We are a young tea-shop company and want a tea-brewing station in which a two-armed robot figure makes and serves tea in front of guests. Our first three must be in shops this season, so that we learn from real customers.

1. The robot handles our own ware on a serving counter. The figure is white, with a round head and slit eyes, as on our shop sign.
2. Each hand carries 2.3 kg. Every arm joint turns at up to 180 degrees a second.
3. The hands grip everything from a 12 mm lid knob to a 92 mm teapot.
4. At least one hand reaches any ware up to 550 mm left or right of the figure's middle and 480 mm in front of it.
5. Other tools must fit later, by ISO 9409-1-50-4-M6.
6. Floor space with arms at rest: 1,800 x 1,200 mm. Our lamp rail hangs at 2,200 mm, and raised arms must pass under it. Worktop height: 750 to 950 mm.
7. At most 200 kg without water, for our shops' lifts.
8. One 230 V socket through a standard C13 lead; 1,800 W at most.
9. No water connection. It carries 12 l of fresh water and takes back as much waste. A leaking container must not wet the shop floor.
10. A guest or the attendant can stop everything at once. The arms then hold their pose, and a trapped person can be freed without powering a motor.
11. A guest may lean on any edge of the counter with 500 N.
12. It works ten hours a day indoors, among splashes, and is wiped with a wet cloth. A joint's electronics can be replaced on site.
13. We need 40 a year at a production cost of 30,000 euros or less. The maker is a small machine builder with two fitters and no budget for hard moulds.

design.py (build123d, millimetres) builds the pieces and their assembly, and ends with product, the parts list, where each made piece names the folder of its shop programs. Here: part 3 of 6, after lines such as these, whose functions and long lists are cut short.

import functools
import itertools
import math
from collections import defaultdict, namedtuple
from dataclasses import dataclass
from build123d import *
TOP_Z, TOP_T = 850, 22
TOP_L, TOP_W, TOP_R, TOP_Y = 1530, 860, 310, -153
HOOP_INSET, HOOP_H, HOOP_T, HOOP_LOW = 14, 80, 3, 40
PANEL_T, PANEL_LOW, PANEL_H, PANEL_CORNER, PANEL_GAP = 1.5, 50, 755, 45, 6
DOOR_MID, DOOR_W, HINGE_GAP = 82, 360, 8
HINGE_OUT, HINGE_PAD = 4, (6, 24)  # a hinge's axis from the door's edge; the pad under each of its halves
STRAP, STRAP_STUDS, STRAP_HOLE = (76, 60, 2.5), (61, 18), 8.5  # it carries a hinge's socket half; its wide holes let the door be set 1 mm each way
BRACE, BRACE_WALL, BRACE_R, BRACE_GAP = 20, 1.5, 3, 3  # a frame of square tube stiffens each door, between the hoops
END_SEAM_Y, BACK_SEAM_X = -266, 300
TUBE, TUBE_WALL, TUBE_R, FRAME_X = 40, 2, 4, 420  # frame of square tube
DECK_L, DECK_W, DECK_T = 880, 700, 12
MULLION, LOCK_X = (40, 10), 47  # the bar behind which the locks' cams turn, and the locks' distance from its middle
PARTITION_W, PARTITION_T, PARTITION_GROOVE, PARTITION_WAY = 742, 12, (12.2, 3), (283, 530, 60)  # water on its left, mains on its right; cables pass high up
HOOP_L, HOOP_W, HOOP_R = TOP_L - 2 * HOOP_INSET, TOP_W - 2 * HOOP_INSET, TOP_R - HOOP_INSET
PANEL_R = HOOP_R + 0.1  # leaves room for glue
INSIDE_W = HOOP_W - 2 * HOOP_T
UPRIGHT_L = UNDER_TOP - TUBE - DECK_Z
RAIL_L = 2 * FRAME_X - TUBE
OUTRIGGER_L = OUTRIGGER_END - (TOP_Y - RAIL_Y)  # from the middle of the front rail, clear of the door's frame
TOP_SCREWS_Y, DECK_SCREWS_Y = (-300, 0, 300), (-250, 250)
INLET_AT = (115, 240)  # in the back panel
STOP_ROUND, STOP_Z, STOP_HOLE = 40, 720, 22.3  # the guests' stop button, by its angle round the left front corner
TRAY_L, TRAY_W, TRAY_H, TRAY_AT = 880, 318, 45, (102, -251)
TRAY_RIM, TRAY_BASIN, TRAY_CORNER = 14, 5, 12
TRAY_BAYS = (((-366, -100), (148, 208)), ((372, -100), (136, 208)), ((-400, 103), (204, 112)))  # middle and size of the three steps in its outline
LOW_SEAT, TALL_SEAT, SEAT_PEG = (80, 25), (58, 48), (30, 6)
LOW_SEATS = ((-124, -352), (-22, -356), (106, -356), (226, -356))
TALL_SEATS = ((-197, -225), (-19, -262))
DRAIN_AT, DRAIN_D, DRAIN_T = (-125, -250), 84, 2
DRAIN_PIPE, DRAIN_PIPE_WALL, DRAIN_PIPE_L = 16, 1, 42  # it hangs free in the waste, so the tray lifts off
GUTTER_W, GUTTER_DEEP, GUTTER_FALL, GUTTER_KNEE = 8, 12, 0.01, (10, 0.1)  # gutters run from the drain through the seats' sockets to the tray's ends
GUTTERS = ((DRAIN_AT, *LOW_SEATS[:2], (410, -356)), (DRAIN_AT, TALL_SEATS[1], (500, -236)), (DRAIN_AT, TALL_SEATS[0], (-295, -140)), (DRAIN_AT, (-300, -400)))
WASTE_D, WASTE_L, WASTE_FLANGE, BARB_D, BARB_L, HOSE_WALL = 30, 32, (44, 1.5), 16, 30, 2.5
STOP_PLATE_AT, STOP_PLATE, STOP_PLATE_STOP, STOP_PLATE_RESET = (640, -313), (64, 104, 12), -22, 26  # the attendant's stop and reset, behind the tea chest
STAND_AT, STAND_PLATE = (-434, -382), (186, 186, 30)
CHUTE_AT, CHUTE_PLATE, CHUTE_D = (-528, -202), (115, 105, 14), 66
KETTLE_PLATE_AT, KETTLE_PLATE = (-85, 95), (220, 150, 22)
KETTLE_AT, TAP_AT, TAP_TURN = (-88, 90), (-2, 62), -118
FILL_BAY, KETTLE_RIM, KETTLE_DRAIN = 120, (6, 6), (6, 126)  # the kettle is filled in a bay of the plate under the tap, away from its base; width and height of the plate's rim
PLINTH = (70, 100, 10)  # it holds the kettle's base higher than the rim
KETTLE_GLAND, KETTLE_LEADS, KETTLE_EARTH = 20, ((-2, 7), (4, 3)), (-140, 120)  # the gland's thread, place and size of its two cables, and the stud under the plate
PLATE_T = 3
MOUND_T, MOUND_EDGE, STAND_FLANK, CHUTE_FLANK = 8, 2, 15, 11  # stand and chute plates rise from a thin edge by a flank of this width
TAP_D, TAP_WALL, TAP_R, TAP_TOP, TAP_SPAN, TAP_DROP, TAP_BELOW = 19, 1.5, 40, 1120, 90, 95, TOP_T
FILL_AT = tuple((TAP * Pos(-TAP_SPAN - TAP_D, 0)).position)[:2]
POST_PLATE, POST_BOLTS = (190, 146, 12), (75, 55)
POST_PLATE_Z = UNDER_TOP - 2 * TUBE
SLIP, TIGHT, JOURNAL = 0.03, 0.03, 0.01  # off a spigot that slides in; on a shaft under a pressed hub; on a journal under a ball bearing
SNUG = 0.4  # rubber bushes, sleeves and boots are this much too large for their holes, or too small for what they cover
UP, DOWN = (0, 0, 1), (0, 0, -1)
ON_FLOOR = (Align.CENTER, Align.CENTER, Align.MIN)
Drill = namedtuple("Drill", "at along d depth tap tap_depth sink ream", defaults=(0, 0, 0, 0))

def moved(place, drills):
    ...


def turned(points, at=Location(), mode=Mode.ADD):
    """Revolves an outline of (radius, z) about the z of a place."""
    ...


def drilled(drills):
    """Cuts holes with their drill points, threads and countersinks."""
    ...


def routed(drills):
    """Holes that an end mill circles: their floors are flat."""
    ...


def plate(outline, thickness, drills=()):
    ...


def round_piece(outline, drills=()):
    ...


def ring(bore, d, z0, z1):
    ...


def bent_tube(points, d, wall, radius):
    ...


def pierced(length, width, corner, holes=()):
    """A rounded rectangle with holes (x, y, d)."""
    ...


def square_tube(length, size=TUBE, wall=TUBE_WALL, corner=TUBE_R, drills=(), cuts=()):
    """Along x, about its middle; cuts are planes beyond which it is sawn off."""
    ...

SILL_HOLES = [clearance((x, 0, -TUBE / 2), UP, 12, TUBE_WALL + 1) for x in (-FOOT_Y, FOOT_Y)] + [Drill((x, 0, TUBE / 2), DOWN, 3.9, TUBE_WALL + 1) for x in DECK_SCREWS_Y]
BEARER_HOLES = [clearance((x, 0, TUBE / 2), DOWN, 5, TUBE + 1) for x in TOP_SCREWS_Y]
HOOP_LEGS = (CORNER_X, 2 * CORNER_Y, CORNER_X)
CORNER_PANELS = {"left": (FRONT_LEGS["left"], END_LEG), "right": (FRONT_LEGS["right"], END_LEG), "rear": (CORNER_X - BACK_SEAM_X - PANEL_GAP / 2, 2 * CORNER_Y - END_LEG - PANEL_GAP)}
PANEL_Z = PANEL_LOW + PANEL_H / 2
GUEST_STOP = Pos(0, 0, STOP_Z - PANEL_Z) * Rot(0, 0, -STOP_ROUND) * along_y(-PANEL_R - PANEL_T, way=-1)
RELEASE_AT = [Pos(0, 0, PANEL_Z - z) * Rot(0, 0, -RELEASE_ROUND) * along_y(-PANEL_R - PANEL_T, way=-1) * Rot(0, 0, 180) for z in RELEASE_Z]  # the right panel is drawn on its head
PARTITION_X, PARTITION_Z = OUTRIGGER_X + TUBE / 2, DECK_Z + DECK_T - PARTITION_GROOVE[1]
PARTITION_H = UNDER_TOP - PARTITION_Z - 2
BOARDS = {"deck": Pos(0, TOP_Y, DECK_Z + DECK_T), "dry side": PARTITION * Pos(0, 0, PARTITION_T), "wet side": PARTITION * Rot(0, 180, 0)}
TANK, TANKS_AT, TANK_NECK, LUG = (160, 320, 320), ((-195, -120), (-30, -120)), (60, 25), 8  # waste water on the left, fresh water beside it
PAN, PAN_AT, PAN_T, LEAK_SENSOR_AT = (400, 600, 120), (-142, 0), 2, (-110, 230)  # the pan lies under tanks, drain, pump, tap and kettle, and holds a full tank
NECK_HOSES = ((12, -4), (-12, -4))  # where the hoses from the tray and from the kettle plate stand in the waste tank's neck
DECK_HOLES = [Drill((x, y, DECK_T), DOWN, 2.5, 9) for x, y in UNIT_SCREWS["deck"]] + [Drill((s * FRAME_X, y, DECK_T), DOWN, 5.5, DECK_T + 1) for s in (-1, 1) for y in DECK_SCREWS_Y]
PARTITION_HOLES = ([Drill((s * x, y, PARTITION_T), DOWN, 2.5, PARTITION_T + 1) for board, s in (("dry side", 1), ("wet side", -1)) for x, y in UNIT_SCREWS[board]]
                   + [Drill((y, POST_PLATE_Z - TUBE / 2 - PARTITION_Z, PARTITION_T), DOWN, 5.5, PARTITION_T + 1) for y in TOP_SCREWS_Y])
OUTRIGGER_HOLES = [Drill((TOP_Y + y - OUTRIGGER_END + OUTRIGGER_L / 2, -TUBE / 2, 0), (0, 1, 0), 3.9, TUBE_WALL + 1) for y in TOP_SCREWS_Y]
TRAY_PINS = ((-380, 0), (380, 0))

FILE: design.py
TOP_OPENINGS = [(*CHUTE_AT, CHUTE_D), (*TAP_AT, TAP_D + 0.2), (*DRAIN_AT, WASTE_D + 0.4), (*KETTLE_AT, 32), (*KETTLE_EARTH, 40), (STOP_PLATE_AT[0], STOP_PLATE_AT[1] + STOP_PLATE_STOP, 48),
                (STOP_PLATE_AT[0], STOP_PLATE_AT[1] + STOP_PLATE_RESET, 28), (*KETTLE_DRAIN, WASTE_D + 0.4)]
WASTE_SEATS = [Drill((*at, TOP_T), DOWN, WASTE_FLANGE[0] + 1, WASTE_FLANGE[1] + sunk) for at, sunk in ((DRAIN_AT, 0.5), (KETTLE_DRAIN, 0))]  # the second waste is sealed to the kettle plate
TOP_PILOTS = [Drill((s * FRAME_X, TOP_Y + y, 0), UP, 3.4, 16.5) for s in (-1, 1) for y in TOP_SCREWS_Y]
TOP_DOWELS = [Drill((TRAY_AT[0] + x, TRAY_AT[1] + y, TOP_T), DOWN, 8.1, 12) for x, y in TRAY_PINS]
TOP_EDGE = 4


def make_sill():
    return square_tube(INSIDE_W, drills=SILL_HOLES)


def make_rail():
    return square_tube(RAIL_L)


def make_upright():
    return square_tube(UPRIGHT_L)


def make_outrigger():
    return square_tube(OUTRIGGER_L, drills=OUTRIGGER_HOLES)


def make_bearer():
    return square_tube(INSIDE_W, drills=BEARER_HOLES)


def make_mullion():
    with BuildPart() as mullion:
        Box(*MULLION, UPRIGHT_L - TUBE, align=ON_FLOOR)
    return mullion.part


def rolled(legs, radius, thickness, height):
    """Sheet that runs along -x under the origin, and turns right round that radius between its legs."""
    with BuildPart() as sheet:
        place = Pos(legs[0], -radius - thickness / 2)
        for k, leg in enumerate(legs):
            with Locations(place):
                Box(leg, thickness, height, align=(Align.MAX, Align.CENTER, Align.CENTER))
            place = place * Pos(-leg, 0)
            if k + 1 < len(legs):
                centre = place * Pos(0, radius + thickness / 2)
                revolve(place * (Plane.YZ * Face.make_rect(thickness, height)), Axis(centre.position, DOWN), 90)
                place = centre * Rot(0, 0, -90) * Pos(0, -radius - thickness / 2)
    return sheet.part


def make_hoop():
    return rolled(HOOP_LEGS, HOOP_R - HOOP_T, HOOP_T, HOOP_H)


def make_corner_panel(kind):
    (a, b), r = CORNER_PANELS[kind], PANEL_R
    with BuildPart() as panel:
        add(rolled((a, b), r, PANEL_T, PANEL_H))
        for end in (Plane((a, -r, 0), (1, 0, 0), (0, -1, 0)), Plane((-r, b, 0), (0, 1, 0), (-1, 0, 0))):
            with BuildSketch(end):  # round corners
                Rectangle(2 * PANEL_CORNER, PANEL_H + 2)
                RectangleRounded(DOOR_W, PANEL_H, PANEL_CORNER, align=(Align.MAX, Align.CENTER), mode=Mode.SUBTRACT)
            extrude(amount=10, both=True, mode=Mode.SUBTRACT)
        if kind == "left":
            drilled(moved(GUEST_STOP, [Drill((0, 0, 0), DOWN, STOP_HOLE, PANEL_T + 1)]))
        if kind == "right":
            for place, holes in zip(RELEASE_AT, release_cutouts()):
                extrude(place * holes, PANEL_T + 1, both=True, mode=Mode.SUBTRACT)
    return panel.part


def release_cutouts():
    with BuildSketch() as key:  # IEC 60947-5-1, 22 mm, with its notch
        Circle(STOP_HOLE / 2)
        Rectangle(*KEY_NOTCH, align=(Align.CENTER, Align.MIN))
    with BuildSketch() as selector:
        Circle(SELECTOR_BUSH_D / 2 + 0.1)
        with Locations((0, -SELECTOR_KEY_X)):
            Circle(SELECTOR_KEY_D / 2 + 0.2)
    with BuildSketch() as button:
        Circle(BUTTON_BARREL / 2 + 0.15)
    return key.sketch, selector.sketch, button.sketch


def under_panel(width):
    """How far behind a curved panel's face a flat nut of that width comes to lie."""
    return PANEL_T + width ** 2 / 8 / PANEL_R


def door_outline():
    with BuildSketch() as lock_hole:
        Circle(LOCK_D / 2 + 0.1)
        Rectangle(2 * LOCK_D, LOCK_FLAT + 0.2, mode=Mode.INTERSECT)
    with BuildSketch() as outline:
        Rectangle(DOOR_W, PANEL_H)
        fillet(outline.vertices().group_by(Axis.X)[0], PANEL_CORNER)
        fillet(outline.vertices().group_by(Axis.X)[-1], 3)
        add(Pos((DOOR_W + PANEL_GAP) / 2 - LOCK_X, 0) * lock_hole.sketch, mode=Mode.SUBTRACT)
    return outline.sketch


def make_door():
    return plate(door_outline(), PANEL_T)


def make_hinge_pad():
    with BuildSketch() as outline:
        RectangleRounded(*HINGE_PAD, 1)
    return plate(outline.sketch, PANEL_T)


def make_hinge_strap():  # the hinge's axis lies over x = 0
    middle = (STRAP[0] - HINGE_PAD[0]) / 2
    return plate(Pos(middle, 0) * pierced(*STRAP[:2], 1, [(STRAP_STUDS[0] - middle, s * STRAP_STUDS[1], STRAP_HOLE) for s in (-1, 1)]), STRAP[2])


def make_door_brace(length):
    return square_tube(length, BRACE, BRACE_WALL, BRACE_R)


def back_panel_outline():
    with BuildSketch() as outline:
        RectangleRounded(2 * BACK_SEAM_X - PANEL_GAP, PANEL_H, PANEL_CORNER)
        with Locations((0, POST_PLATE_Z - TUBE - 4 - PANEL_Z)):  # the outriggers and the cables pass here
            RectangleRounded(POST_PLATE[0] + 10, PANEL_H, 3, align=(Align.CENTER, Align.MIN), mode=Mode.SUBTRACT)
        with Locations((INLET_AT[0], INLET_AT[1] - PANEL_Z)):
            Rectangle(IEC_INLET_SWITCH_CUT_W, IEC_INLET_SWITCH_CUT_H, mode=Mode.SUBTRACT)
    return outline.sketch


def make_back_panel():
    return plate(back_panel_outline(), PANEL_T)


def make_deck():
    with BuildPart() as deck:
        extrude(pierced(DECK_L, DECK_W, 15), DECK_T)
        with Locations((PARTITION_X + PARTITION_T / 2, 0, DECK_T)):
            Box(PARTITION_GROOVE[0], DECK_W, 2 * PARTITION_GROOVE[1], mode=Mode.SUBTRACT)
        drilled(DECK_HOLES)
    return deck.part


def make_partition():
    x, y, d = PARTITION_WAY
    return plate(Pos(0, PARTITION_H / 2) * pierced(PARTITION_W, PARTITION_H, 8, [(x, y - PARTITION_H / 2, d)]), PARTITION_T, PARTITION_HOLES)


def make_counter_top():
    with BuildPart() as top:
        with BuildSketch():
            with Locations((0, TOP_Y)):
                RectangleRounded(TOP_L, TOP_W, TOP_R)
        extrude(amount=TOP_T)
        fillet(top.faces().sort_by(Axis.Z)[-1].edges(), TOP_EDGE)
        routed([Drill((x, y, TOP_T), DOWN, d, TOP_T) for x, y, d in TOP_OPENINGS] + TOP_DOWELS + WASTE_SEATS)
        drilled(TOP_PILOTS)
    return top.part


def on_tray(point):
    return (point[0] - TRAY_AT[0], point[1] - TRAY_AT[1])


TRAY_FLOOR = TRAY_H - TRAY_BASIN
TRAY_SOCKETS = [Drill((*on_tray(p), TRAY_FLOOR), DOWN, SEAT_PEG[0] + 0.2, SEAT_PEG[1] + 1) for p in LOW_SEATS + TALL_SEATS]
DRAIN_WELL = ((DRAIN_D + 0.6, DRAIN_T), (DRAIN_D - 12, GUTTER_DEEP + 1), (DRAIN_PIPE + 0.2, TRAY_H))

TRAY_PIN_HOLES = [Drill((x, y, 0), UP, d, 14) for (x, y), d in zip(TRAY_PINS, (8.4, 9.5))]  # the second lets the wood work


def tray_outline(inset=0):
    with BuildSketch() as outline:
        for at, (length, width) in (((0, 0), (TRAY_L, TRAY_W)), *TRAY_BAYS):
            with Locations(at):
                Rectangle(length - 2 * inset, width - 2 * inset)
        fillet(outline.vertices(), TRAY_CORNER)
    return outline.sketch


def gutter_floor(corners):
    """A gutter's corners, each at the height to which its floor has risen from the drain."""
    runs = [0, *itertools.accumulate(math.dist(a, b) for a, b in zip(corners, corners[1:]))]
    return [Vector(*on_tray(p), TRAY_FLOOR - GUTTER_DEEP + GUTTER_FALL * run) for p, run in zip(corners, runs)]


def make_tray():
    with BuildPart() as tray:
        extrude(tray_outline(), TRAY_H)
        extrude(Pos(0, 0, TRAY_FLOOR) * tray_outline(TRAY_RIM), TRAY_BASIN, mode=Mode.SUBTRACT)
        routed(TRAY_SOCKETS + TRAY_PIN_HOLES + [Drill((*on_tray(DRAIN_AT), TRAY_FLOOR), DOWN, *step) for step in DRAIN_WELL])
        for floor in map(gutter_floor, GUTTERS):
            for a, b in zip(floor, floor[1:]):
                with BuildSketch(Plane((a + b) / 2, b - a, (b - a).cross(Vector(UP)).cross(b - a))):
                    Rectangle((b - a).length, GUTTER_W)
                extrude(amount=GUTTER_DEEP + 1, mode=Mode.SUBTRACT)
            routed([Drill(corner - Vector(0, 0, GUTTER_KNEE[1]), UP, GUTTER_KNEE[0], GUTTER_DEEP) for corner in floor[1:]])
    return tray.part


SEAT_DISH = 3


def seat_outline(size):
    (d, h), (peg, deep) = size, SEAT_PEG
    return [(0, -deep), (peg / 2, -deep, 0.8), (peg / 2, 0), (d / 2, 0, 0.5), (d / 2, h, 0.8), (d / 2 - 4, h, 1), (d / 2 - 4, h - SEAT_DISH), (0, h - SEAT_DISH)]


def make_seat(size):
    return round_piece(seat_outline(size))


def drain_outline():
    with BuildSketch() as outline:
        Circle(DRAIN_D / 2)
        for r, count in ((12, 6), (26, 12)):
            with PolarLocations(r, count):
                Circle(2.5, mode=Mode.SUBTRACT)
    return outline.sketch


def make_drain_plate():
    return plate(drain_outline(), DRAIN_T)


def make_drain_pipe():
    return ring(DRAIN_PIPE - 2 * DRAIN_PIPE_WALL, DRAIN_PIPE, -DRAIN_PIPE_L, 0)


def make_tool_rest():  # three peaks
    with BuildPart() as rest:
        extrude(pierced(66, 30, 12), 10)
        for x, r, h in ((-24, 8, 52), (0, 13, 44), (24, 8, 52)):
            turned([(0, 0), (r, 0), (r, 0.55 * h), (2, h), (0, h)], Pos(x, 0, 0))
    return rest.part


def mound(size, flank, holes=()):
    """A plate whose flanks slope down to the counter all round."""
    with BuildPart() as part:
        extrude(pierced(*size, holes), MOUND_T)
        top = part.faces().sort_by(Axis.Z)[-1]
        chamfer(top.outer_wire().edges(), flank, MOUND_T - MOUND_EDGE, reference=top)
    return part.part


def make_stand_plate():
    return mound(STAND_PLATE, STAND_FLANK)


def make_chute_plate():
    return mound(CHUTE_PLATE, CHUTE_FLANK, [(0, 0, CHUTE_D)])


def on_kettle_plate(point):
    return (point[0] - KETTLE_PLATE_AT[0], point[1] - KETTLE_PLATE_AT[1])


def kettle_plate_outline():
    with BuildSketch() as outline:
        Rectangle(*KETTLE_PLATE[:2])
        with Locations(on_kettle_plate(FILL_AT)):
            Rectangle(FILL_BAY, FILL_BAY)
        fillet(outline.vertices(), KETTLE_PLATE[2])
    return outline.sketch


def make_kettle_plate():
    with BuildSketch() as outline:
        add(kettle_plate_outline())
        for at, d in ((TAP_AT, TAP_D + 0.2), (KETTLE_AT, KETTLE_GLAND + 0.3), (KETTLE_DRAIN, WASTE_D - 4)):
            with Locations(on_kettle_plate(at)):
                Circle(d / 2, mode=Mode.SUBTRACT)
    return plate(outline.sketch, PLATE_T)


def make_kettle_rim():
    with BuildSketch() as outline:
        add(kettle_plate_outline())
        offset(amount=-KETTLE_RIM[0], mode=Mode.SUBTRACT)
    return plate(outline.sketch, KETTLE_RIM[1])


def make_kettle_plinth():
    return ring(*PLINTH[:2], 0, PLINTH[2])


def make_stop_plate():
    return plate(pierced(*STOP_PLATE, [(0, STOP_PLATE_STOP, STOP_HOLE), (0, STOP_PLATE_RESET, BUTTON_BARREL + 0.2)]), PLATE_T)


def make_pot_stand():
    """The white cone at the counter's end: a skirt, a tapering body, a shoulder and a notched neck."""
    with BuildPart() as stand:
        turned([(51, 0), (78, 0), (78, 5, 2), (66, 6), (55, 11), (46, 86, 5), (34, 90), (30, 110, 2), (26, 110), (30, 86), (42, 81)])
        with Locations((0, 0, 110)):
            Box(36, 80, 18, rotation=(0, 0, -35), mode=Mode.SUBTRACT)
    return stand.part


def make_tap():
    rise = TAP_TOP - TOP_Z + TAP_BELOW
    return bent_tube([(0, 0, 0), (0, 0, rise), (-TAP_SPAN - TAP_D, 0, rise), (-TAP_SPAN - TAP_D, 0, rise - TAP_R - TAP_DROP)], TAP_D, TAP_WALL, TAP_R)


# ======== Bought equipment and ware ========

def make_unit(size):
    length, width, height = size
    with BuildPart() as unit:
        Box(length, width, height, align=ON_FLOOR)
        extrude(pierced(length + 4 * LUG, 20, 3, [(s * (length / 2 + LUG), 0, 4) for s in (-1, 1)]), 1.5)
    return unit.part


def make_tank():
    with BuildPart() as tank:
        extrude(pierced(*TANK[:2], 25), TANK[2])
        with Locations((0, 0, TANK[2])):
            Cylinder(TANK_NECK[0] / 2, TANK_NECK[1], align=ON_FLOOR)
        extrude(Pos(0, 0, 2) * pierced(TANK[0] - 4, TANK[1] - 4, 23), TANK[2] - 4, mode=Mode.SUBTRACT)
        drilled([Drill((0, 0, TANK[2] + TANK_NECK[1]), DOWN, TANK_NECK[0] - 6, TANK_NECK[1] + 3)])
    return tank.part


def make_level_switch(stem, hoses):  # a cap that the hoses pass, and a float on a stem
    r = TANK_NECK[0] / 2
    with BuildPart() as switch:
        turned([(0, 0), (r + 0.3, 0), (r + 0.3, -12), (r + 2.5, -12), (r + 2.5, 4, 1), (0, 4)])
        with Locations(*hoses):
            Hole(BARB_D / 2 + HOSE_WALL + 0.5)
        turned([(0, 0), (3, 0), (3, 20 - stem), (7.5, 20 - stem), (7.5, -stem), (0, -stem)], Pos(0, 19))
    return switch.part


def make_leak_sensor():
    return plate(pierced(40, 25, 5), 12)


def make_waste():  # its flange is bedded in sealant
    (flange, t), r, barb, end = WASTE_FLANGE, WASTE_D / 2, BARB_D / 2, -WASTE_L - BARB_L
    barbs = [p for k in (3, 2, 1) for p in ((barb, end + 6 * k), (barb + SNUG / 2, end + 6 * k))]
    return round_piece([(r - 1.5, t, 0.8), (flange / 2, t), (flange / 2, 0), (r, 0), (r, 6 - WASTE_L), (barb, -WASTE_L), *barbs, (barb - 0.3, end), (barb - 1.2, end), (barb - 1.2, 1 - WASTE_L), (r - 1.5, 7 - WASTE_L)])


HOSE_TOPS = [Vector(*seat.at[:2], TOP_Z - seat.depth - WASTE_L - 3) for seat in WASTE_SEATS]
HOSE_FEET = [(BOARDS["deck"] * Pos(*TANKS_AT[0], TANK[2] - 15) * Pos(at)).position for at in NECK_HOSES]
HOSE_KNEES = ((90, 70), (135, 145))  # how far each rises from the tank, and hangs from its waste, before it slants


def make_drain_hose(k):
    top, (rise, hang) = HOSE_TOPS[k] - HOSE_FEET[k], HOSE_KNEES[k]
    return bent_tube([(0, 0, 0), (0, 0, rise), top - Vector(0, 0, hang), top], BARB_D + 2 * HOSE_WALL, HOSE_WALL, 80)


def make_hose_clip():
    r = BARB_D / 2 + HOSE_WALL - SNUG / 2
    with BuildPart() as clip:
        turned([(r, -4.5), (r + 0.7, -4.5), (r + 0.7, 4.5), (r, 4.5)])
        with Locations((r + 0.3, 0, 0)):
            Box(8, 18, 9, align=(Align.MIN, Align.CENTER, Align.CENTER))
    return clip.part


def make_drip_pan():
    with BuildPart() as pan:
        extrude(pierced(*PAN[:2], 25), PAN[2])
        extrude(Pos(0, 0, PAN_T) * pierced(PAN[0] - 2 * PAN_T, PAN[1] - 2 * PAN_T, 25 - PAN_T), PAN[2], mode=Mode.SUBTRACT)
    return pan.part


def make_waste_cup():  # hangs in the chute and takes the spent leaves
    r = CHUTE_D / 2 - 0.5
    return round_piece([(0, -110), (r - 2, -110, 3), (r, 0), (r + 4, 0), (r + 4, 0.8), (r - 0.8, 0.8), (r - 2.8, -109.2, 2.5), (0, -109.2)])


def make_tube_plug():
    def section(inset, z):
        return Pos(0, 0, z) * pierced(TUBE - 2 * inset, TUBE - 2 * inset, max(TUBE_R - inset, 0.5))

    with BuildPart() as plug:
        extrude(section(0, 0), 5)
        fillet(plug.edges().group_by(Axis.Z)[-1], 2)
        extrude(section(TUBE_WALL + 1.2, 0), -13)
        for k in range(1, 5):  # ribs, as they lie bent in the tube
            extrude(section(TUBE_WALL, -2.8 * k), 0.9)
        extrude(section(TUBE_WALL + 2.8, 0), -13, mode=Mode.SUBTRACT)
    return plug.part


def vessel(foot, mouth, height, wall):
    return [(0, 0), (foot / 2, 0, 2), (mouth / 2, height), (mouth / 2 - wall, height), (foot / 2 - wall, 2 * wall, 1), (0, 2 * wall)]


WARE = {"Paper cup": vessel(38, 54, 52, 0.8), "Porcelain cup": vessel(36, 45, 55, 2), "Glass": vessel(48, 58, 92, 2),
        "Lidded bowl": [(0, 0), (24, 0), (24, 4), (32, 12), (33, 52), (39, 58), (36, 60), (22, 66), (20, 76), (8, 84), (6, 100), (9, 106), (0, 116)],
        "Kettle base": [(0, 8), (17, 8), (17, 0), (56, 0), (56, 24, 5), (0, 24)],
        "Kettle": [(0, 0), (42, 0, 3), (40, 52), (34, 58), (34, 84), (38, 88), (38, 112), (36.5, 112), (36.5, 89), (32.5, 85), (32.5, 57), (38.5, 51), (40, 5), (0, 5)],
        "Teapot": [(0, 0), (30, 0), (42, 12), (46, 34), (42, 56), (28, 68), (25, 68), (39, 55), (43, 34), (39, 13), (29, 3), (0, 3)],
        "Teapot lid": [(0, -30), (12, -30), (14, -6), (24, -6), (24.5, 0), (30, 0), (30, 5), (12, 12), (11, 36, 3), (0, 36)],
        "Tea caddy": [(0, 0), (26, 0, 2), (26, 45), (14, 66, 3), (0, 68)], "Cup jar": [(0, 0), (40, 0, 3), (36, 60), (26, 170, 6), (0, 170)]}
BOXES = {"Tea chest": (100, 90, 72), "Cloth box": (30, 70, 38)}


def make_ware(name):
    if name in BOXES:
        return plate(pierced(*BOXES[name][:2], 5), BOXES[name][2])
    return round_piece(WARE[name])


# ======== Catalogue units of the cabinet ========

LEVELLING_FOOT_M = 12  # thread diameter, M
LEVELLING_FOOT_PITCH = 1.75  # thread pitch
LEVELLING_FOOT_STUD = 50  # length of thread above the hexagon
LEVELLING_FOOT_D = 50  # base diameter
LEVELLING_FOOT_H = 28  # height from the floor to the hexagon's top
LEVELLING_FOOT_RIM = 4.0  # height of the base's rim
LEVELLING_FOOT_AF = 17  # hexagon for the spanner, across flats
LEVELLING_FOOT_HEX = 7  # height of the hexagon
LEVELLING_FOOT_BALL = 16  # ball diameter
LEVELLING_FOOT_PAD = 0  # thickness of the rubber pad under the base, 0 for none


def make_levelling_foot_stud():
    ball = LEVELLING_FOOT_PAD + 3 + LEVELLING_FOOT_BALL / 2 - LEVELLING_FOOT_H
    with BuildPart() as stud:
        Cylinder(LEVELLING_FOOT_M / 2, LEVELLING_FOOT_STUD, align=(Align.CENTER, Align.CENTER, Align.MIN))
        chamfer(stud.edges().sort_by(Axis.Z)[-1], LEVELLING_FOOT_PITCH * 0.6)
        with BuildSketch():
            RegularPolygon(LEVELLING_FOOT_AF / 2, 6, major_radius=False)
        extrude(amount=-LEVELLING_FOOT_HEX)
        with Locations((0, 0, ball)):
            Sphere(LEVELLING_FOOT_BALL / 2)
            Cylinder(LEVELLING_FOOT_BALL * 0.29, -LEVELLING_FOOT_HEX - ball, align=(Align.CENTER, Align.CENTER, Align.MIN))
    return stud.part


def make_levelling_foot_base():
    floor = -LEVELLING_FOOT_H
    ball = floor + LEVELLING_FOOT_PAD + 3 + LEVELLING_FOOT_BALL / 2
    top = ball + LEVELLING_FOOT_BALL * 0.24  # the socket closes over the ball and holds it
    with BuildPart() as base:
        with BuildSketch(Plane.XZ):
            with BuildLine():
                Polyline((0, floor + LEVELLING_FOOT_PAD), (LEVELLING_FOOT_D / 2, floor + LEVELLING_FOOT_PAD), (LEVELLING_FOOT_D / 2, floor + LEVELLING_FOOT_PAD + LEVELLING_FOOT_RIM), (LEVELLING_FOOT_BALL * 0.85, top - LEVELLING_FOOT_BALL * 0.2), (LEVELLING_FOOT_BALL * 0.72, top), (0, top), close=True)
            make_face()
        revolve(axis=Axis.Z)
        fillet(base.edges().filter_by(GeomType.CIRCLE).group_by(SortBy.RADIUS)[-1].sort_by(Axis.Z)[-1], LEVELLING_FOOT_RIM * 0.4)
        if LEVELLING_FOOT_PAD:  # the rubber pad, set in a little from the rim
            with Locations((0, 0, floor)):
                Cylinder(LEVELLING_FOOT_D / 2 - 1, LEVELLING_FOOT_PAD, align=(Align.CENTER, Align.CENTER, Align.MIN))
        with Locations((0, 0, ball)):
            Sphere(LEVELLING_FOOT_BALL / 2 + 0.1, mode=Mode.SUBTRACT)
    return base.part


EMERGENCY_STOP_D = 22  # threaded body in the hole
EMERGENCY_STOP_COLLAR = 29.5  # collar diameter
EMERGENCY_STOP_COLLAR_H = 11  # collar height
EMERGENCY_STOP_HEAD = 40  # mushroom head diameter
EMERGENCY_STOP_HEAD_H = 19  # head height
EMERGENCY_STOP_RISE = 39  # head's top above the panel, without a key
EMERGENCY_STOP_TRAVEL = 5  # travel to the latch
EMERGENCY_STOP_KEY_D = 0  # lock barrel in the head, 0 for twist release
EMERGENCY_STOP_PANEL = 2  # panel thickness that it is drawn for
EMERGENCY_STOP_MAX_PANEL = 5  # thickest panel
EMERGENCY_STOP_NUT = 29  # fixing ring diameter
EMERGENCY_STOP_NUT_H = 6  # fixing ring height
EMERGENCY_STOP_DEEP = 47  # depth behind the panel's front, without solder tabs
EMERGENCY_STOP_BLOCK_W = 10  # width of one contact block
EMERGENCY_STOP_BLOCK_L = 38  # length of the contact blocks
EMERGENCY_STOP_BLOCKS = 2  # contact blocks side by side
EMERGENCY_STOP_SCREW = 5.5  # head of a terminal screw, turned from behind (0: solder tabs)
EMERGENCY_STOP_TERM_W = 0  # solder tab's width (0: screw terminals)
EMERGENCY_STOP_TERM_T = 0  # solder tab's thickness
EMERGENCY_STOP_TERM_L = 0  # solder tab's length


def make_emergency_stop_body():
    with BuildPart() as body:
        Cylinder(EMERGENCY_STOP_COLLAR / 2, EMERGENCY_STOP_COLLAR_H, align=(Align.CENTER, Align.CENTER, Align.MIN))
        fillet(body.edges().group_by(Axis.Z)[-1], 1.2)
        Cylinder(EMERGENCY_STOP_D / 2, EMERGENCY_STOP_MAX_PANEL + EMERGENCY_STOP_NUT_H + 2, rotation=(180, 0, 0), align=(Align.CENTER, Align.CENTER, Align.MIN))
        with Locations((0, 0, EMERGENCY_STOP_COLLAR_H)):
            Cylinder(0.41 * EMERGENCY_STOP_D + 0.15, 2 * EMERGENCY_STOP_TRAVEL + 2, mode=Mode.SUBTRACT)  # the head's stem slides here
    return body.part


def make_emergency_stop_head():
    with BuildPart() as head:
        with Locations((0, 0, EMERGENCY_STOP_RISE - EMERGENCY_STOP_HEAD_H / 2)):
            Cylinder(EMERGENCY_STOP_HEAD / 2, EMERGENCY_STOP_HEAD_H)
        fillet(head.edges().group_by(Axis.Z)[-1], 0.5 * EMERGENCY_STOP_HEAD_H)
        fillet(head.edges().group_by(Axis.Z)[0], 1.5)
        with Locations((0, 0, EMERGENCY_STOP_COLLAR_H - 0.8)):
            Cylinder(0.41 * EMERGENCY_STOP_D, EMERGENCY_STOP_RISE - EMERGENCY_STOP_COLLAR_H - 2, align=(Align.CENTER, Align.CENTER, Align.MIN))
        if EMERGENCY_STOP_KEY_D:
            with Locations((0, 0, EMERGENCY_STOP_RISE - 1)):
                Cylinder(EMERGENCY_STOP_KEY_D / 2, 5, align=(Align.CENTER, Align.CENTER, Align.MIN))
            with Locations((0, 0, EMERGENCY_STOP_RISE + 4)):
                Box(2, 0.55 * EMERGENCY_STOP_KEY_D, 6, mode=Mode.SUBTRACT)  # keyway
        else:
            with BuildSketch(Plane.XY.offset(EMERGENCY_STOP_RISE)):  # arrows that show the way to turn
                for a in (0, 120, 240):
                    SlotArc(CenterArc((0, 0), 0.19 * EMERGENCY_STOP_HEAD, a, 60), 0.035 * EMERGENCY_STOP_HEAD)
                    with Locations(Location((0.19 * EMERGENCY_STOP_HEAD * math.cos(math.radians(a)), 0.19 * EMERGENCY_STOP_HEAD * math.sin(math.radians(a)), 0), (0, 0, a + 30))):
                        RegularPolygon(0.07 * EMERGENCY_STOP_HEAD, 3)
            extrude(amount=-0.7, mode=Mode.SUBTRACT)
    return head.part


def make_emergency_stop_nut():
    with BuildPart() as nut:
        with Locations((0, 0, -EMERGENCY_STOP_PANEL - EMERGENCY_STOP_NUT_H / 2)):
            Cylinder(EMERGENCY_STOP_NUT / 2, EMERGENCY_STOP_NUT_H)
            with PolarLocations(EMERGENCY_STOP_NUT / 2, 12):
                Cylinder(0.05 * EMERGENCY_STOP_NUT, EMERGENCY_STOP_NUT_H, mode=Mode.SUBTRACT)
            Cylinder(EMERGENCY_STOP_D / 2, EMERGENCY_STOP_NUT_H, mode=Mode.SUBTRACT)
    return nut.part


def make_emergency_stop_contacts():
    top = -EMERGENCY_STOP_MAX_PANEL - EMERGENCY_STOP_NUT_H - 2
    with BuildPart() as contacts:
        with Locations((0, 0, top - 3)):
            Box(EMERGENCY_STOP_COLLAR, EMERGENCY_STOP_COLLAR, 6)  # coupling on the body's end
        fillet(contacts.edges().filter_by(Axis.Z), 2)
        with Locations((0, 0, (top - 6 - EMERGENCY_STOP_DEEP) / 2)):
            with GridLocations(EMERGENCY_STOP_BLOCK_W, 0, EMERGENCY_STOP_BLOCKS, 1):
                Box(EMERGENCY_STOP_BLOCK_W - 0.3, EMERGENCY_STOP_BLOCK_L, EMERGENCY_STOP_DEEP + top - 6)
        if EMERGENCY_STOP_SCREW:
            with GridLocations(EMERGENCY_STOP_BLOCK_W, EMERGENCY_STOP_BLOCK_L, EMERGENCY_STOP_BLOCKS, 2):
                with Locations((0, 0, 8 - EMERGENCY_STOP_DEEP)):
                    Box(4.5, 12, 4.5, mode=Mode.SUBTRACT)  # the wire goes in at the block's end
            with GridLocations(EMERGENCY_STOP_BLOCK_W, EMERGENCY_STOP_BLOCK_L - 10, EMERGENCY_STOP_BLOCKS, 2):
                with Locations((0, 0, -EMERGENCY_STOP_DEEP)):
                    Cylinder(EMERGENCY_STOP_SCREW / 2 + 0.5, 6, mode=Mode.SUBTRACT)
                with Locations((0, 0, 2.2 - EMERGENCY_STOP_DEEP)):
                    Cylinder(EMERGENCY_STOP_SCREW / 2, 2.4)  # terminal screw, sunk
                with Locations((0, 0, 1 - EMERGENCY_STOP_DEEP)):
                    Box(EMERGENCY_STOP_SCREW, 1, 1.6, mode=Mode.SUBTRACT)
        else:
            with Locations((0, 0, -EMERGENCY_STOP_DEEP - EMERGENCY_STOP_TERM_L / 2)):
                with GridLocations(EMERGENCY_STOP_BLOCK_W, EMERGENCY_STOP_BLOCK_L - 1.6 * EMERGENCY_STOP_TERM_W, EMERGENCY_STOP_BLOCKS, 2):
                    Box(EMERGENCY_STOP_TERM_W, EMERGENCY_STOP_TERM_T, EMERGENCY_STOP_TERM_L)
    return contacts.part


IEC_INLET_SWITCH_W = 31  # overall width
IEC_INLET_SWITCH_H = 51.5  # overall height
IEC_INLET_SWITCH_CORE = 31  # width of the flange without its screw lugs
IEC_INLET_SWITCH_T = 3  # flange thickness
IEC_INLET_SWITCH_CUT_W = 27.5  # cut-out width
IEC_INLET_SWITCH_CUT_H = 47.5  # cut-out height
IEC_INLET_SWITCH_CUT_R = 2  # largest corner radius of the cut-out
IEC_INLET_SWITCH_SCREWS = []  # screws from the middle, along x; none if it snaps in
IEC_INLET_SWITCH_SCREW = 3.4  # screw hole, countersunk for M3
IEC_INLET_SWITCH_CLIPS = [-1, 1]  # sides with a snap, -1 and 1; none if it is screwed
IEC_INLET_SWITCH_PANEL = 1.5  # panel thickness (snap-in: exact, screwed: the most)
IEC_INLET_SWITCH_INLET_Y = -13.5  # middle of the inlet from the middle of the cut-out
IEC_INLET_SWITCH_FUSE_Y = [0.3]  # middle of the fuse drawer; none without a fuse
IEC_INLET_SWITCH_SWITCH_Y = 14  # middle of the switch
IEC_INLET_SWITCH_TILT = 9  # the rocker's tilt to either side
IEC_INLET_SWITCH_BEHIND = 24  # depth of the body behind the panel's outside
IEC_INLET_SWITCH_TAB = 4.8  # tab width, 0.8 thick
IEC_INLET_SWITCH_TAB_L = 8  # tab length


def make_iec_inlet_switch_inlet():
    floor = IEC_INLET_SWITCH_T - 16.5  # the pins stand on it
    with BuildPart() as inlet:
        with BuildSketch():
            RectangleRounded(IEC_INLET_SWITCH_CORE, IEC_INLET_SWITCH_H, 2)
            for x in IEC_INLET_SWITCH_SCREWS:
                with Locations((x, 0)):
                    Circle(IEC_INLET_SWITCH_W / 2 - abs(x))
            make_hull()
        extrude(amount=IEC_INLET_SWITCH_T)
        with BuildSketch():
            RectangleRounded(IEC_INLET_SWITCH_CUT_W - 0.4, IEC_INLET_SWITCH_CUT_H - 0.4, IEC_INLET_SWITCH_CUT_R + 0.3)
        extrude(amount=-IEC_INLET_SWITCH_BEHIND)
        with BuildSketch(Plane.XY.offset(IEC_INLET_SWITCH_T)):
            with Locations((0, IEC_INLET_SWITCH_INLET_Y)):
                Polygon((-12.3, -8.3), (12.3, -8.3), (12.3, 3.3), (7.3, 8.3), (-7.3, 8.3), (-12.3, 3.3), align=None)
        extrude(amount=-16.5, mode=Mode.SUBTRACT)
        with Locations((-7, IEC_INLET_SWITCH_INLET_Y - 2, floor - 0.5), (7, IEC_INLET_SWITCH_INLET_Y - 2, floor - 0.5), (0, IEC_INLET_SWITCH_INLET_Y + 2, floor - 0.5)):
            Box(2, 4, 15.5, align=(Align.CENTER, Align.CENTER, Align.MIN))
        with Locations((-7, IEC_INLET_SWITCH_INLET_Y - 2, -IEC_INLET_SWITCH_BEHIND), (7, IEC_INLET_SWITCH_INLET_Y - 2, -IEC_INLET_SWITCH_BEHIND), (0, IEC_INLET_SWITCH_INLET_Y + 2, -IEC_INLET_SWITCH_BEHIND), *[(x, IEC_INLET_SWITCH_SWITCH_Y + y, -IEC_INLET_SWITCH_BEHIND) for x in (-4, 4) for y in (-3.5, 3.5)]):
            Box(0.8, IEC_INLET_SWITCH_TAB, 2 * IEC_INLET_SWITCH_TAB_L)
        with Locations((0, IEC_INLET_SWITCH_SWITCH_Y, IEC_INLET_SWITCH_T)):
            Box(19.2, 13, 18, mode=Mode.SUBTRACT)  # the rocker's well
        for x in IEC_INLET_SWITCH_SCREWS:
            with Locations((x, 0, IEC_INLET_SWITCH_T)):
                CounterSinkHole(IEC_INLET_SWITCH_SCREW / 2, 3.2)
        for side in IEC_INLET_SWITCH_CLIPS:  # snaps that spring out behind the panel
            with BuildSketch(Plane.XZ):
                Polygon((side * (IEC_INLET_SWITCH_CUT_W / 2 - 0.5), -IEC_INLET_SWITCH_PANEL - 0.1), (side * (IEC_INLET_SWITCH_CUT_W / 2 + 1), -IEC_INLET_SWITCH_PANEL - 0.1), (side * (IEC_INLET_SWITCH_CUT_W / 2 - 0.5), -IEC_INLET_SWITCH_PANEL - 7), align=None)
            extrude(amount=4, both=True)
        for y in IEC_INLET_SWITCH_FUSE_Y:
            with BuildSketch(Plane.XY.offset(IEC_INLET_SWITCH_T)):
                with Locations((0, y)):
                    Rectangle(24, 8)
                    Rectangle(23, 7, mode=Mode.SUBTRACT)
                with Locations((0, y - 3)):
                    Rectangle(7, 2)  # notch to pull the drawer out
            extrude(amount=-1.5, mode=Mode.SUBTRACT)
    return inlet.part


def make_inlet_boot():  # keeps fingers off the inlet's tabs while the doors are open
    body = (IEC_INLET_SWITCH_CUT_W - 0.4 - SNUG, IEC_INLET_SWITCH_CUT_H - 0.4 - SNUG, IEC_INLET_SWITCH_CUT_R + 0.3)
    with BuildPart() as boot:
        extrude(Pos(0, 0, -10) * pierced(body[0] + 3, body[1] + 3, body[2] + 1.5, [(0, IEC_INLET_SWITCH_INLET_Y + 2, 7.2)]), -40)
        extrude(Pos(0, 0, -10) * pierced(*body), -38.5, mode=Mode.SUBTRACT)
    return boot.part


def make_iec_inlet_switch_rocker():
    with BuildPart() as rocker:
        with BuildSketch(Plane.XZ):
            Polygon((-8.8, 3.2), (0, 1.8), (8.8, 3.2), (8.2, -3), (-8.2, -3), align=None)
        extrude(amount=6.3, both=True)
    return rocker.part.moved(Location((0, IEC_INLET_SWITCH_SWITCH_Y, IEC_INLET_SWITCH_T - 1), (0, -IEC_INLET_SWITCH_TILT, 0)))


BUTTON_BARREL = 19  # barrel thread, major diameter
BUTTON_HEAD = 22  # head diameter
BUTTON_HEAD_H = 2  # head height
BUTTON_BUTTON = 14.5  # button diameter
BUTTON_RAISE = 0.3  # how far the button stands above the head
BUTTON_TRAVEL = 2.5  # button travel
BUTTON_THREAD_L = 16  # threaded length behind the panel's front
BUTTON_DEPTH = 30  # depth behind the panel's front, without the tabs
BUTTON_TABS = [[-4.75, 0], [0, 0], [4.75, 0]]  # tabs' places, x and y
BUTTON_TAB_L = 7  # tab length
BUTTON_NUT = 22  # nut across flats
BUTTON_PANEL = 2  # panel thickness for which the nut is drawn
BUTTON_RING = []  # diameter of the light ring, on lit sizes


def make_button_body():
    with BuildPart() as body:
        with Locations((0, 0, BUTTON_HEAD_H / 2)):
            Cylinder(BUTTON_HEAD / 2, BUTTON_HEAD_H)
        chamfer(body.edges().sort_by(Axis.Z)[-1], 0.8)
        with Locations((0, 0, -BUTTON_THREAD_L / 2)):
            Cylinder(BUTTON_BARREL / 2, BUTTON_THREAD_L)
        with Locations((0, 0, -BUTTON_DEPTH / 2)):
            Cylinder(BUTTON_BARREL / 2 - 1, BUTTON_DEPTH)  # plastic switch block
        with Locations(*[(x, y, -BUTTON_DEPTH - BUTTON_TAB_L / 2) for x, y in BUTTON_TABS]):
            Box(0.5, 2.2 if BUTTON_BARREL < 14 else 2.8, BUTTON_TAB_L)
        with Locations(*[Location((x, y, -BUTTON_DEPTH - BUTTON_TAB_L + 2), (0, 90, 0)) for x, y in BUTTON_TABS]):
            Cylinder(0.6, 1, mode=Mode.SUBTRACT)
        for ring in BUTTON_RING:  # light ring round the button
            with Locations((0, 0, BUTTON_HEAD_H)):
                Cylinder(ring / 2, 0.5, mode=Mode.SUBTRACT)
        with Locations((0, 0, BUTTON_HEAD_H - 2.6 - BUTTON_TRAVEL)):
            Cylinder(BUTTON_BUTTON / 2 + 0.1, 9, align=(Align.CENTER, Align.CENTER, Align.MIN), mode=Mode.SUBTRACT)
    return body.part


def make_button_button():
    with BuildPart() as button:
        with Locations((0, 0, BUTTON_HEAD_H - 2.5)):
            Cylinder(BUTTON_BUTTON / 2, 2.5 + BUTTON_RAISE, align=(Align.CENTER, Align.CENTER, Align.MIN))
        fillet(button.edges().sort_by(Axis.Z)[-1], 0.25)
    return button.part


def make_button_nut():
    with BuildPart() as nut:
        with BuildSketch(Plane.XY.offset(-BUTTON_PANEL)):
            RegularPolygon(BUTTON_NUT / 2, 6, major_radius=False)
            Circle(BUTTON_BARREL / 2 + 0.04, mode=Mode.SUBTRACT)
        extrude(amount=-3)
    return nut.part


KEY_NUT, KEY_NOTCH = 28.6, (3.2, 12.95)  # the key switch's ring nut, and the notch of its hole
KEY_SWITCH_BEZEL = 30  # bezel diameter
KEY_SWITCH_RIM = 9  # bezel height above the panel
KEY_SWITCH_FACE = 19  # diameter of the turning part in the bezel
KEY_SWITCH_TALL = 42  # highest point above the panel
KEY_SWITCH_DRAWN = 0  # pointer as drawn, left of upright
KEY_SWITCH_PANEL = 2  # panel thickness that the nut is drawn for
KEY_SWITCH_BLOCKS = 2  # contact blocks, side by side
KEY_SWITCH_DEPTH = 45  # depth behind the panel's front, without wires


def make_key_switch_head():
    with BuildPart() as head:
        with Locations((0, 0, KEY_SWITCH_RIM / 2)):
            Cylinder(KEY_SWITCH_BEZEL / 2, KEY_SWITCH_RIM)
        chamfer(head.edges().group_by(Axis.Z)[-1], 1.5)
        with Locations((0, 0, -8)):
            Cylinder(11, 16)  # M22 barrel through the panel
        with Locations((0, 11.5, -0.4 * KEY_SWITCH_PANEL)):
            Box(3, 2.4, 0.8 * KEY_SWITCH_PANEL)  # lug that sits in the hole's notch
        with Locations((0, 0, KEY_SWITCH_RIM / 2 + 1)):
            Cylinder(KEY_SWITCH_FACE / 2 + 0.15, KEY_SWITCH_RIM - 2, mode=Mode.SUBTRACT)  # pocket for the turning part
        with Locations((0, 0, -9)):
            Cylinder(8, 14, mode=Mode.SUBTRACT)
    return head.part


def make_key_switch_nut():
    with BuildPart() as nut:
        with Locations((0, 0, -KEY_SWITCH_PANEL - 2.5)):
            Cylinder(14.3, 5)
            Cylinder(11, 5, mode=Mode.SUBTRACT)
            with PolarLocations(14.6, 12):
                Cylinder(1.2, 5, mode=Mode.SUBTRACT)  # grips for the ring spanner
    return nut.part


def make_key_switch_lock():
    with BuildPart() as lock:
        with Locations((0, 0, KEY_SWITCH_RIM / 2 + 1.75)):
            Cylinder(KEY_SWITCH_FACE / 2, KEY_SWITCH_RIM - 0.5)
        chamfer(lock.edges().group_by(Axis.Z)[-1], 0.6)
        with Locations((0, 0, (KEY_SWITCH_RIM + KEY_SWITCH_TALL) / 2 - 6)):
            Box(2, 8, KEY_SWITCH_TALL - KEY_SWITCH_RIM - 12)  # the key's blade
        with BuildSketch(Plane.YZ):
            with Locations((0, KEY_SWITCH_TALL - 10)):
                RectangleRounded(24, 20, 7)
            with Locations((0, KEY_SWITCH_TALL - 5)):
                Circle(2.5, mode=Mode.SUBTRACT)  # for a key ring
        extrude(amount=1, both=True)
    return lock.part.rotate(Axis.Z, KEY_SWITCH_DRAWN)


def make_key_switch_contacts():
    deep = KEY_SWITCH_DEPTH - 20
    with BuildPart() as block:
        with Locations((0, 0, -16)):
            Box(30, 34, 8)  # carrier, clamped on the barrel
        with Locations((0, 0, -14)):
            Cylinder(11.05, 4, mode=Mode.SUBTRACT)
        with Locations((0, 0, -20 - deep / 2)):
            with GridLocations(20, 1, KEY_SWITCH_BLOCKS, 1):
                Box(9.8, 40, deep)
        with Locations((0, 0, -KEY_SWITCH_DEPTH)):
            with GridLocations(20, 30, KEY_SWITCH_BLOCKS, 2):
                Cylinder(3.3, 8, mode=Mode.SUBTRACT)
        with Locations((0, 0, -KEY_SWITCH_DEPTH + 3)):
            with GridLocations(20, 30, KEY_SWITCH_BLOCKS, 2):
                Cylinder(2.9, 2)  # terminal screws
                with Locations((0, 0, -1)):
                    Box(5, 0.8, 1.2, mode=Mode.SUBTRACT)
        with Locations((0, 0, -KEY_SWITCH_DEPTH + 8)):
            with GridLocations(20, 40, KEY_SWITCH_BLOCKS, 2):
                Box(5, 8, 4, mode=Mode.SUBTRACT)  # wire entries
    return block.part


SELECTOR_D = 26  # body diameter
SELECTOR_H = 14.5  # body depth behind the panel, without terminals
SELECTOR_BUSH_D = 10  # bush thread, major diameter
SELECTOR_BUSH = 8  # bush length
SELECTOR_SHAFT_D = 6  # shaft diameter
SELECTOR_SHAFT = 20  # shaft end above the panel's back
SELECTOR_FLAT = 4.5  # shaft thickness across its flat
SELECTOR_FLAT_L = 10  # length of the flat
SELECTOR_KEY_X = 10.5  # locating peg from the axis
SELECTOR_KEY_D = 2.8  # locating peg diameter
SELECTOR_KEY_H = 1.8  # locating peg height
SELECTOR_NUT = 14  # nut across flats
SELECTOR_PANEL = 2  # panel thickness that the nut is drawn for
SELECTOR_RING = 21.5  # circle of the 12 outer terminals
SELECTOR_INNER = 10  # circle of the poles' common terminals
SELECTOR_PIN_W = 2  # terminal width
SELECTOR_PIN_T = 0.5  # terminal thickness
SELECTOR_PIN_L = 6  # terminal length
SELECTOR_POLES = 2  # poles


def make_selector_body():
    with BuildPart() as body:
        with Locations((0, 0, -SELECTOR_H * 0.3)):
            Cylinder(SELECTOR_D / 2 - 0.8, SELECTOR_H * 0.6)
        with Locations((0, 0, -SELECTOR_H * 0.8)):
            Cylinder(SELECTOR_D / 2, SELECTOR_H * 0.4)  # contact wafer
        with PolarLocations(SELECTOR_D / 2, 2, start_angle=90):  # clips that hold the wafer
            with Locations((-1, 0, -SELECTOR_H * 0.45)):
                Box(2, 5, SELECTOR_H * 0.5)
        with Locations((0, 0, SELECTOR_BUSH / 2)):
            Cylinder(SELECTOR_BUSH_D / 2, SELECTOR_BUSH)
        chamfer(body.edges().group_by(Axis.Z)[-1], 0.5)
        with Locations((SELECTOR_KEY_X, 0, SELECTOR_KEY_H / 2)):
            Cylinder(SELECTOR_KEY_D / 2, SELECTOR_KEY_H)
        with Locations((0, 0, SELECTOR_BUSH / 2)):
            Cylinder(SELECTOR_SHAFT_D / 2 + 0.05, 2 * SELECTOR_BUSH, mode=Mode.SUBTRACT)
    return body.part


def make_selector_shaft():
    with BuildPart() as shaft:
        with Locations((0, 0, (SELECTOR_SHAFT - SELECTOR_BUSH / 2) / 2)):
            Cylinder(SELECTOR_SHAFT_D / 2, SELECTOR_SHAFT + SELECTOR_BUSH / 2)
        chamfer(shaft.edges().group_by(Axis.Z)[-1], 0.5)
        with Locations((0, SELECTOR_FLAT, SELECTOR_SHAFT - SELECTOR_FLAT_L / 2)):  # flat for the knob
            Box(2 * SELECTOR_SHAFT_D, SELECTOR_SHAFT_D, SELECTOR_FLAT_L, mode=Mode.SUBTRACT)
    return shaft.part


def make_selector_nut():
    with BuildPart() as nut:
        with BuildSketch(Plane.XY.offset(SELECTOR_PANEL)):
            Circle(SELECTOR_NUT / 2 + 1)
            Circle(SELECTOR_BUSH_D / 2, mode=Mode.SUBTRACT)
        extrude(amount=0.5)  # washer
        with BuildSketch(Plane.XY.offset(SELECTOR_PANEL + 0.5)):
            RegularPolygon(SELECTOR_NUT / 2, 6, major_radius=False)
            Circle(SELECTOR_BUSH_D / 2, mode=Mode.SUBTRACT)
        extrude(amount=2)
    return nut.part


def make_selector_terminals():
    with BuildPart() as terminals:
        with Locations((0, 0, -SELECTOR_H - SELECTOR_PIN_L / 2)):
            with PolarLocations(SELECTOR_RING / 2, 12, start_angle=15):
                Box(SELECTOR_PIN_T, SELECTOR_PIN_W, SELECTOR_PIN_L)
            with PolarLocations(SELECTOR_INNER / 2, SELECTOR_POLES, start_angle=15):
                Box(SELECTOR_PIN_T, SELECTOR_PIN_W, SELECTOR_PIN_L)
    return terminals.part


KNOB_D = 24


def make_selector_knob():
    foot, top = SELECTOR_BUSH + 1, SELECTOR_SHAFT + 3
    with BuildPart() as knob:
        turned([(0, SELECTOR_SHAFT), ((SELECTOR_SHAFT_D - TIGHT) / 2, SELECTOR_SHAFT), ((SELECTOR_SHAFT_D - TIGHT) / 2, foot), (KNOB_D / 2, foot), (KNOB_D / 2, foot + 2), (KNOB_D / 3, foot + 3), (KNOB_D / 3 - 1, top, 1), (0, top)])
        with Locations((0, SELECTOR_FLAT - SELECTOR_SHAFT_D / 2, SELECTOR_SHAFT - SELECTOR_FLAT_L + 1)):  # the pointer, whose inner end lies on the shaft's flat
            Box(SELECTOR_SHAFT_D - 2, KNOB_D / 2 - 3, SELECTOR_FLAT_L, align=(Align.CENTER, Align.MIN, Align.MIN))
    return knob.part


GLAND_THREAD_L, GLAND_FLATS, GLAND_HEX, GLAND_H, GLAND_NUT = 6, 22, 5, 23, (24, 3)

def make_gland():
    r, dome = KETTLE_GLAND / 2, GLAND_FLATS / 2 - 0.5
    with BuildPart() as gland:
        turned([(0, -GLAND_THREAD_L), (r, -GLAND_THREAD_L, 0.5), (r, 0), (dome, 0), (dome, GLAND_H, 3), (0, GLAND_H)])
        with BuildSketch():
            RegularPolygon(GLAND_FLATS / 2, 6, major_radius=False)
        extrude(amount=GLAND_HEX)
        drilled([Drill((0, y, GLAND_H), DOWN, d, GLAND_H + GLAND_THREAD_L + 1) for y, d in KETTLE_LEADS])
    return gland.part


def make_gland_nut():
    with BuildPart() as nut:
        with BuildSketch():
            RegularPolygon(GLAND_NUT[0] / 2, 6, major_radius=False)
            Circle(KETTLE_GLAND / 2, mode=Mode.SUBTRACT)
        extrude(amount=-GLAND_NUT[1])
    return nut.part


HINGE_L = 50  # length
HINGE_D = 10  # barrel diameter
HINGE_PIN = 6  # pin diameter
HINGE_LIFT = 18  # height that the door lifts to come off
HINGE_RING = 1  # thickness of the brass ring between the halves
HINGE_NIPPLE = 0  # 1 if the upper half has a grease nipple M6, else 0


def hinge_helper(side):
    """Half a barrel with its rounded end; side -1 is the lower half."""
    long = (HINGE_L - HINGE_RING) / 2
    with BuildPart() as half:
        with Locations(Location((0, side * (HINGE_L - long) / 2, HINGE_D / 2), (90, 0, 0))):
            Cylinder(HINGE_D / 2, long)
        fillet(half.edges().filter_by(GeomType.CIRCLE).sort_by(lambda e: side * e.center().Y)[-1], HINGE_D * 0.36)
    return half.part


def make_hinge_lower_half():
    with BuildPart() as half:
        add(hinge_helper(-1))
        with Locations(Location((0, (HINGE_LIFT - HINGE_RING) / 2, HINGE_D / 2), (90, 0, 0))):
            Cylinder(HINGE_PIN / 2, HINGE_LIFT + HINGE_RING)
        chamfer(half.edges().filter_by(GeomType.CIRCLE).sort_by(Axis.Y)[-1], HINGE_PIN * 0.15)
    return half.part


def make_hinge_upper_half():
    with BuildPart() as half:
        add(hinge_helper(1))
        with Locations(Location((0, HINGE_LIFT / 2, HINGE_D / 2), (90, 0, 0))):
            Cylinder(HINGE_PIN / 2 + 0.1, HINGE_LIFT + 2, mode=Mode.SUBTRACT)
        if HINGE_NIPPLE:
            with Locations((0, HINGE_L / 4, HINGE_D - 0.5)):
                Cylinder(3.8, 3.5, align=(Align.CENTER, Align.CENTER, Align.MIN))
                Cylinder(2.2, 8, align=(Align.CENTER, Align.CENTER, Align.MIN))
                with Locations((0, 0, 7)):
                    Cylinder(3.2, 2.5, align=(Align.CENTER, Align.CENTER, Align.MIN))
                Cylinder(1, 20, mode=Mode.SUBTRACT)  # the grease's way to the pin
    return half.part


def make_hinge_ring():
    with BuildPart() as ring:
        with Locations(Location((0, 0, HINGE_D / 2), (90, 0, 0))):
            Cylinder(HINGE_D / 2, HINGE_RING - 0.04)
            Cylinder(HINGE_PIN / 2 + 0.1, HINGE_RING, mode=Mode.SUBTRACT)
    return ring.part


LOCK_D = 19  # barrel's thread
LOCK_FLAT = 16  # barrel across its two flats
LOCK_L = 16  # barrel length under the head
LOCK_HEAD = 23  # head diameter
LOCK_HEADH = 2.5  # head height
LOCK_PLUG = 13  # plug diameter
LOCK_AF = 22  # nut across flats
LOCK_NUT = 3  # nut thickness
LOCK_DOOR = 2  # door thickness that the nut is drawn for
LOCK_CAM = 35  # cam length from the plug's axis
LOCK_CAMW = 16  # cam width
LOCK_CAMT = 2  # cam thickness
LOCK_OFFSET = 0  # cam's tip stands back from its root by; turned over, it stands forward
LOCK_SCREW = 8  # cam screw's head, across flats
LOCK_KEYW = 7.5  # key blade width
LOCK_KEYL = 16  # key blade length in the plug


def make_lock_barrel():
    with BuildPart() as barrel:
        Cylinder(LOCK_D / 2, LOCK_L, align=(Align.CENTER, Align.CENTER, Align.MAX))
        Box(LOCK_D, LOCK_FLAT, 2 * LOCK_L, mode=Mode.INTERSECT)
        Cylinder(LOCK_HEAD / 2, LOCK_HEADH, align=(Align.CENTER, Align.CENTER, Align.MIN))
        chamfer(barrel.edges().group_by(Axis.Z)[-1], 0.4 * LOCK_HEADH)
        Cylinder(LOCK_PLUG / 2 + 0.05, 3 * LOCK_L, mode=Mode.SUBTRACT)
    return barrel.part
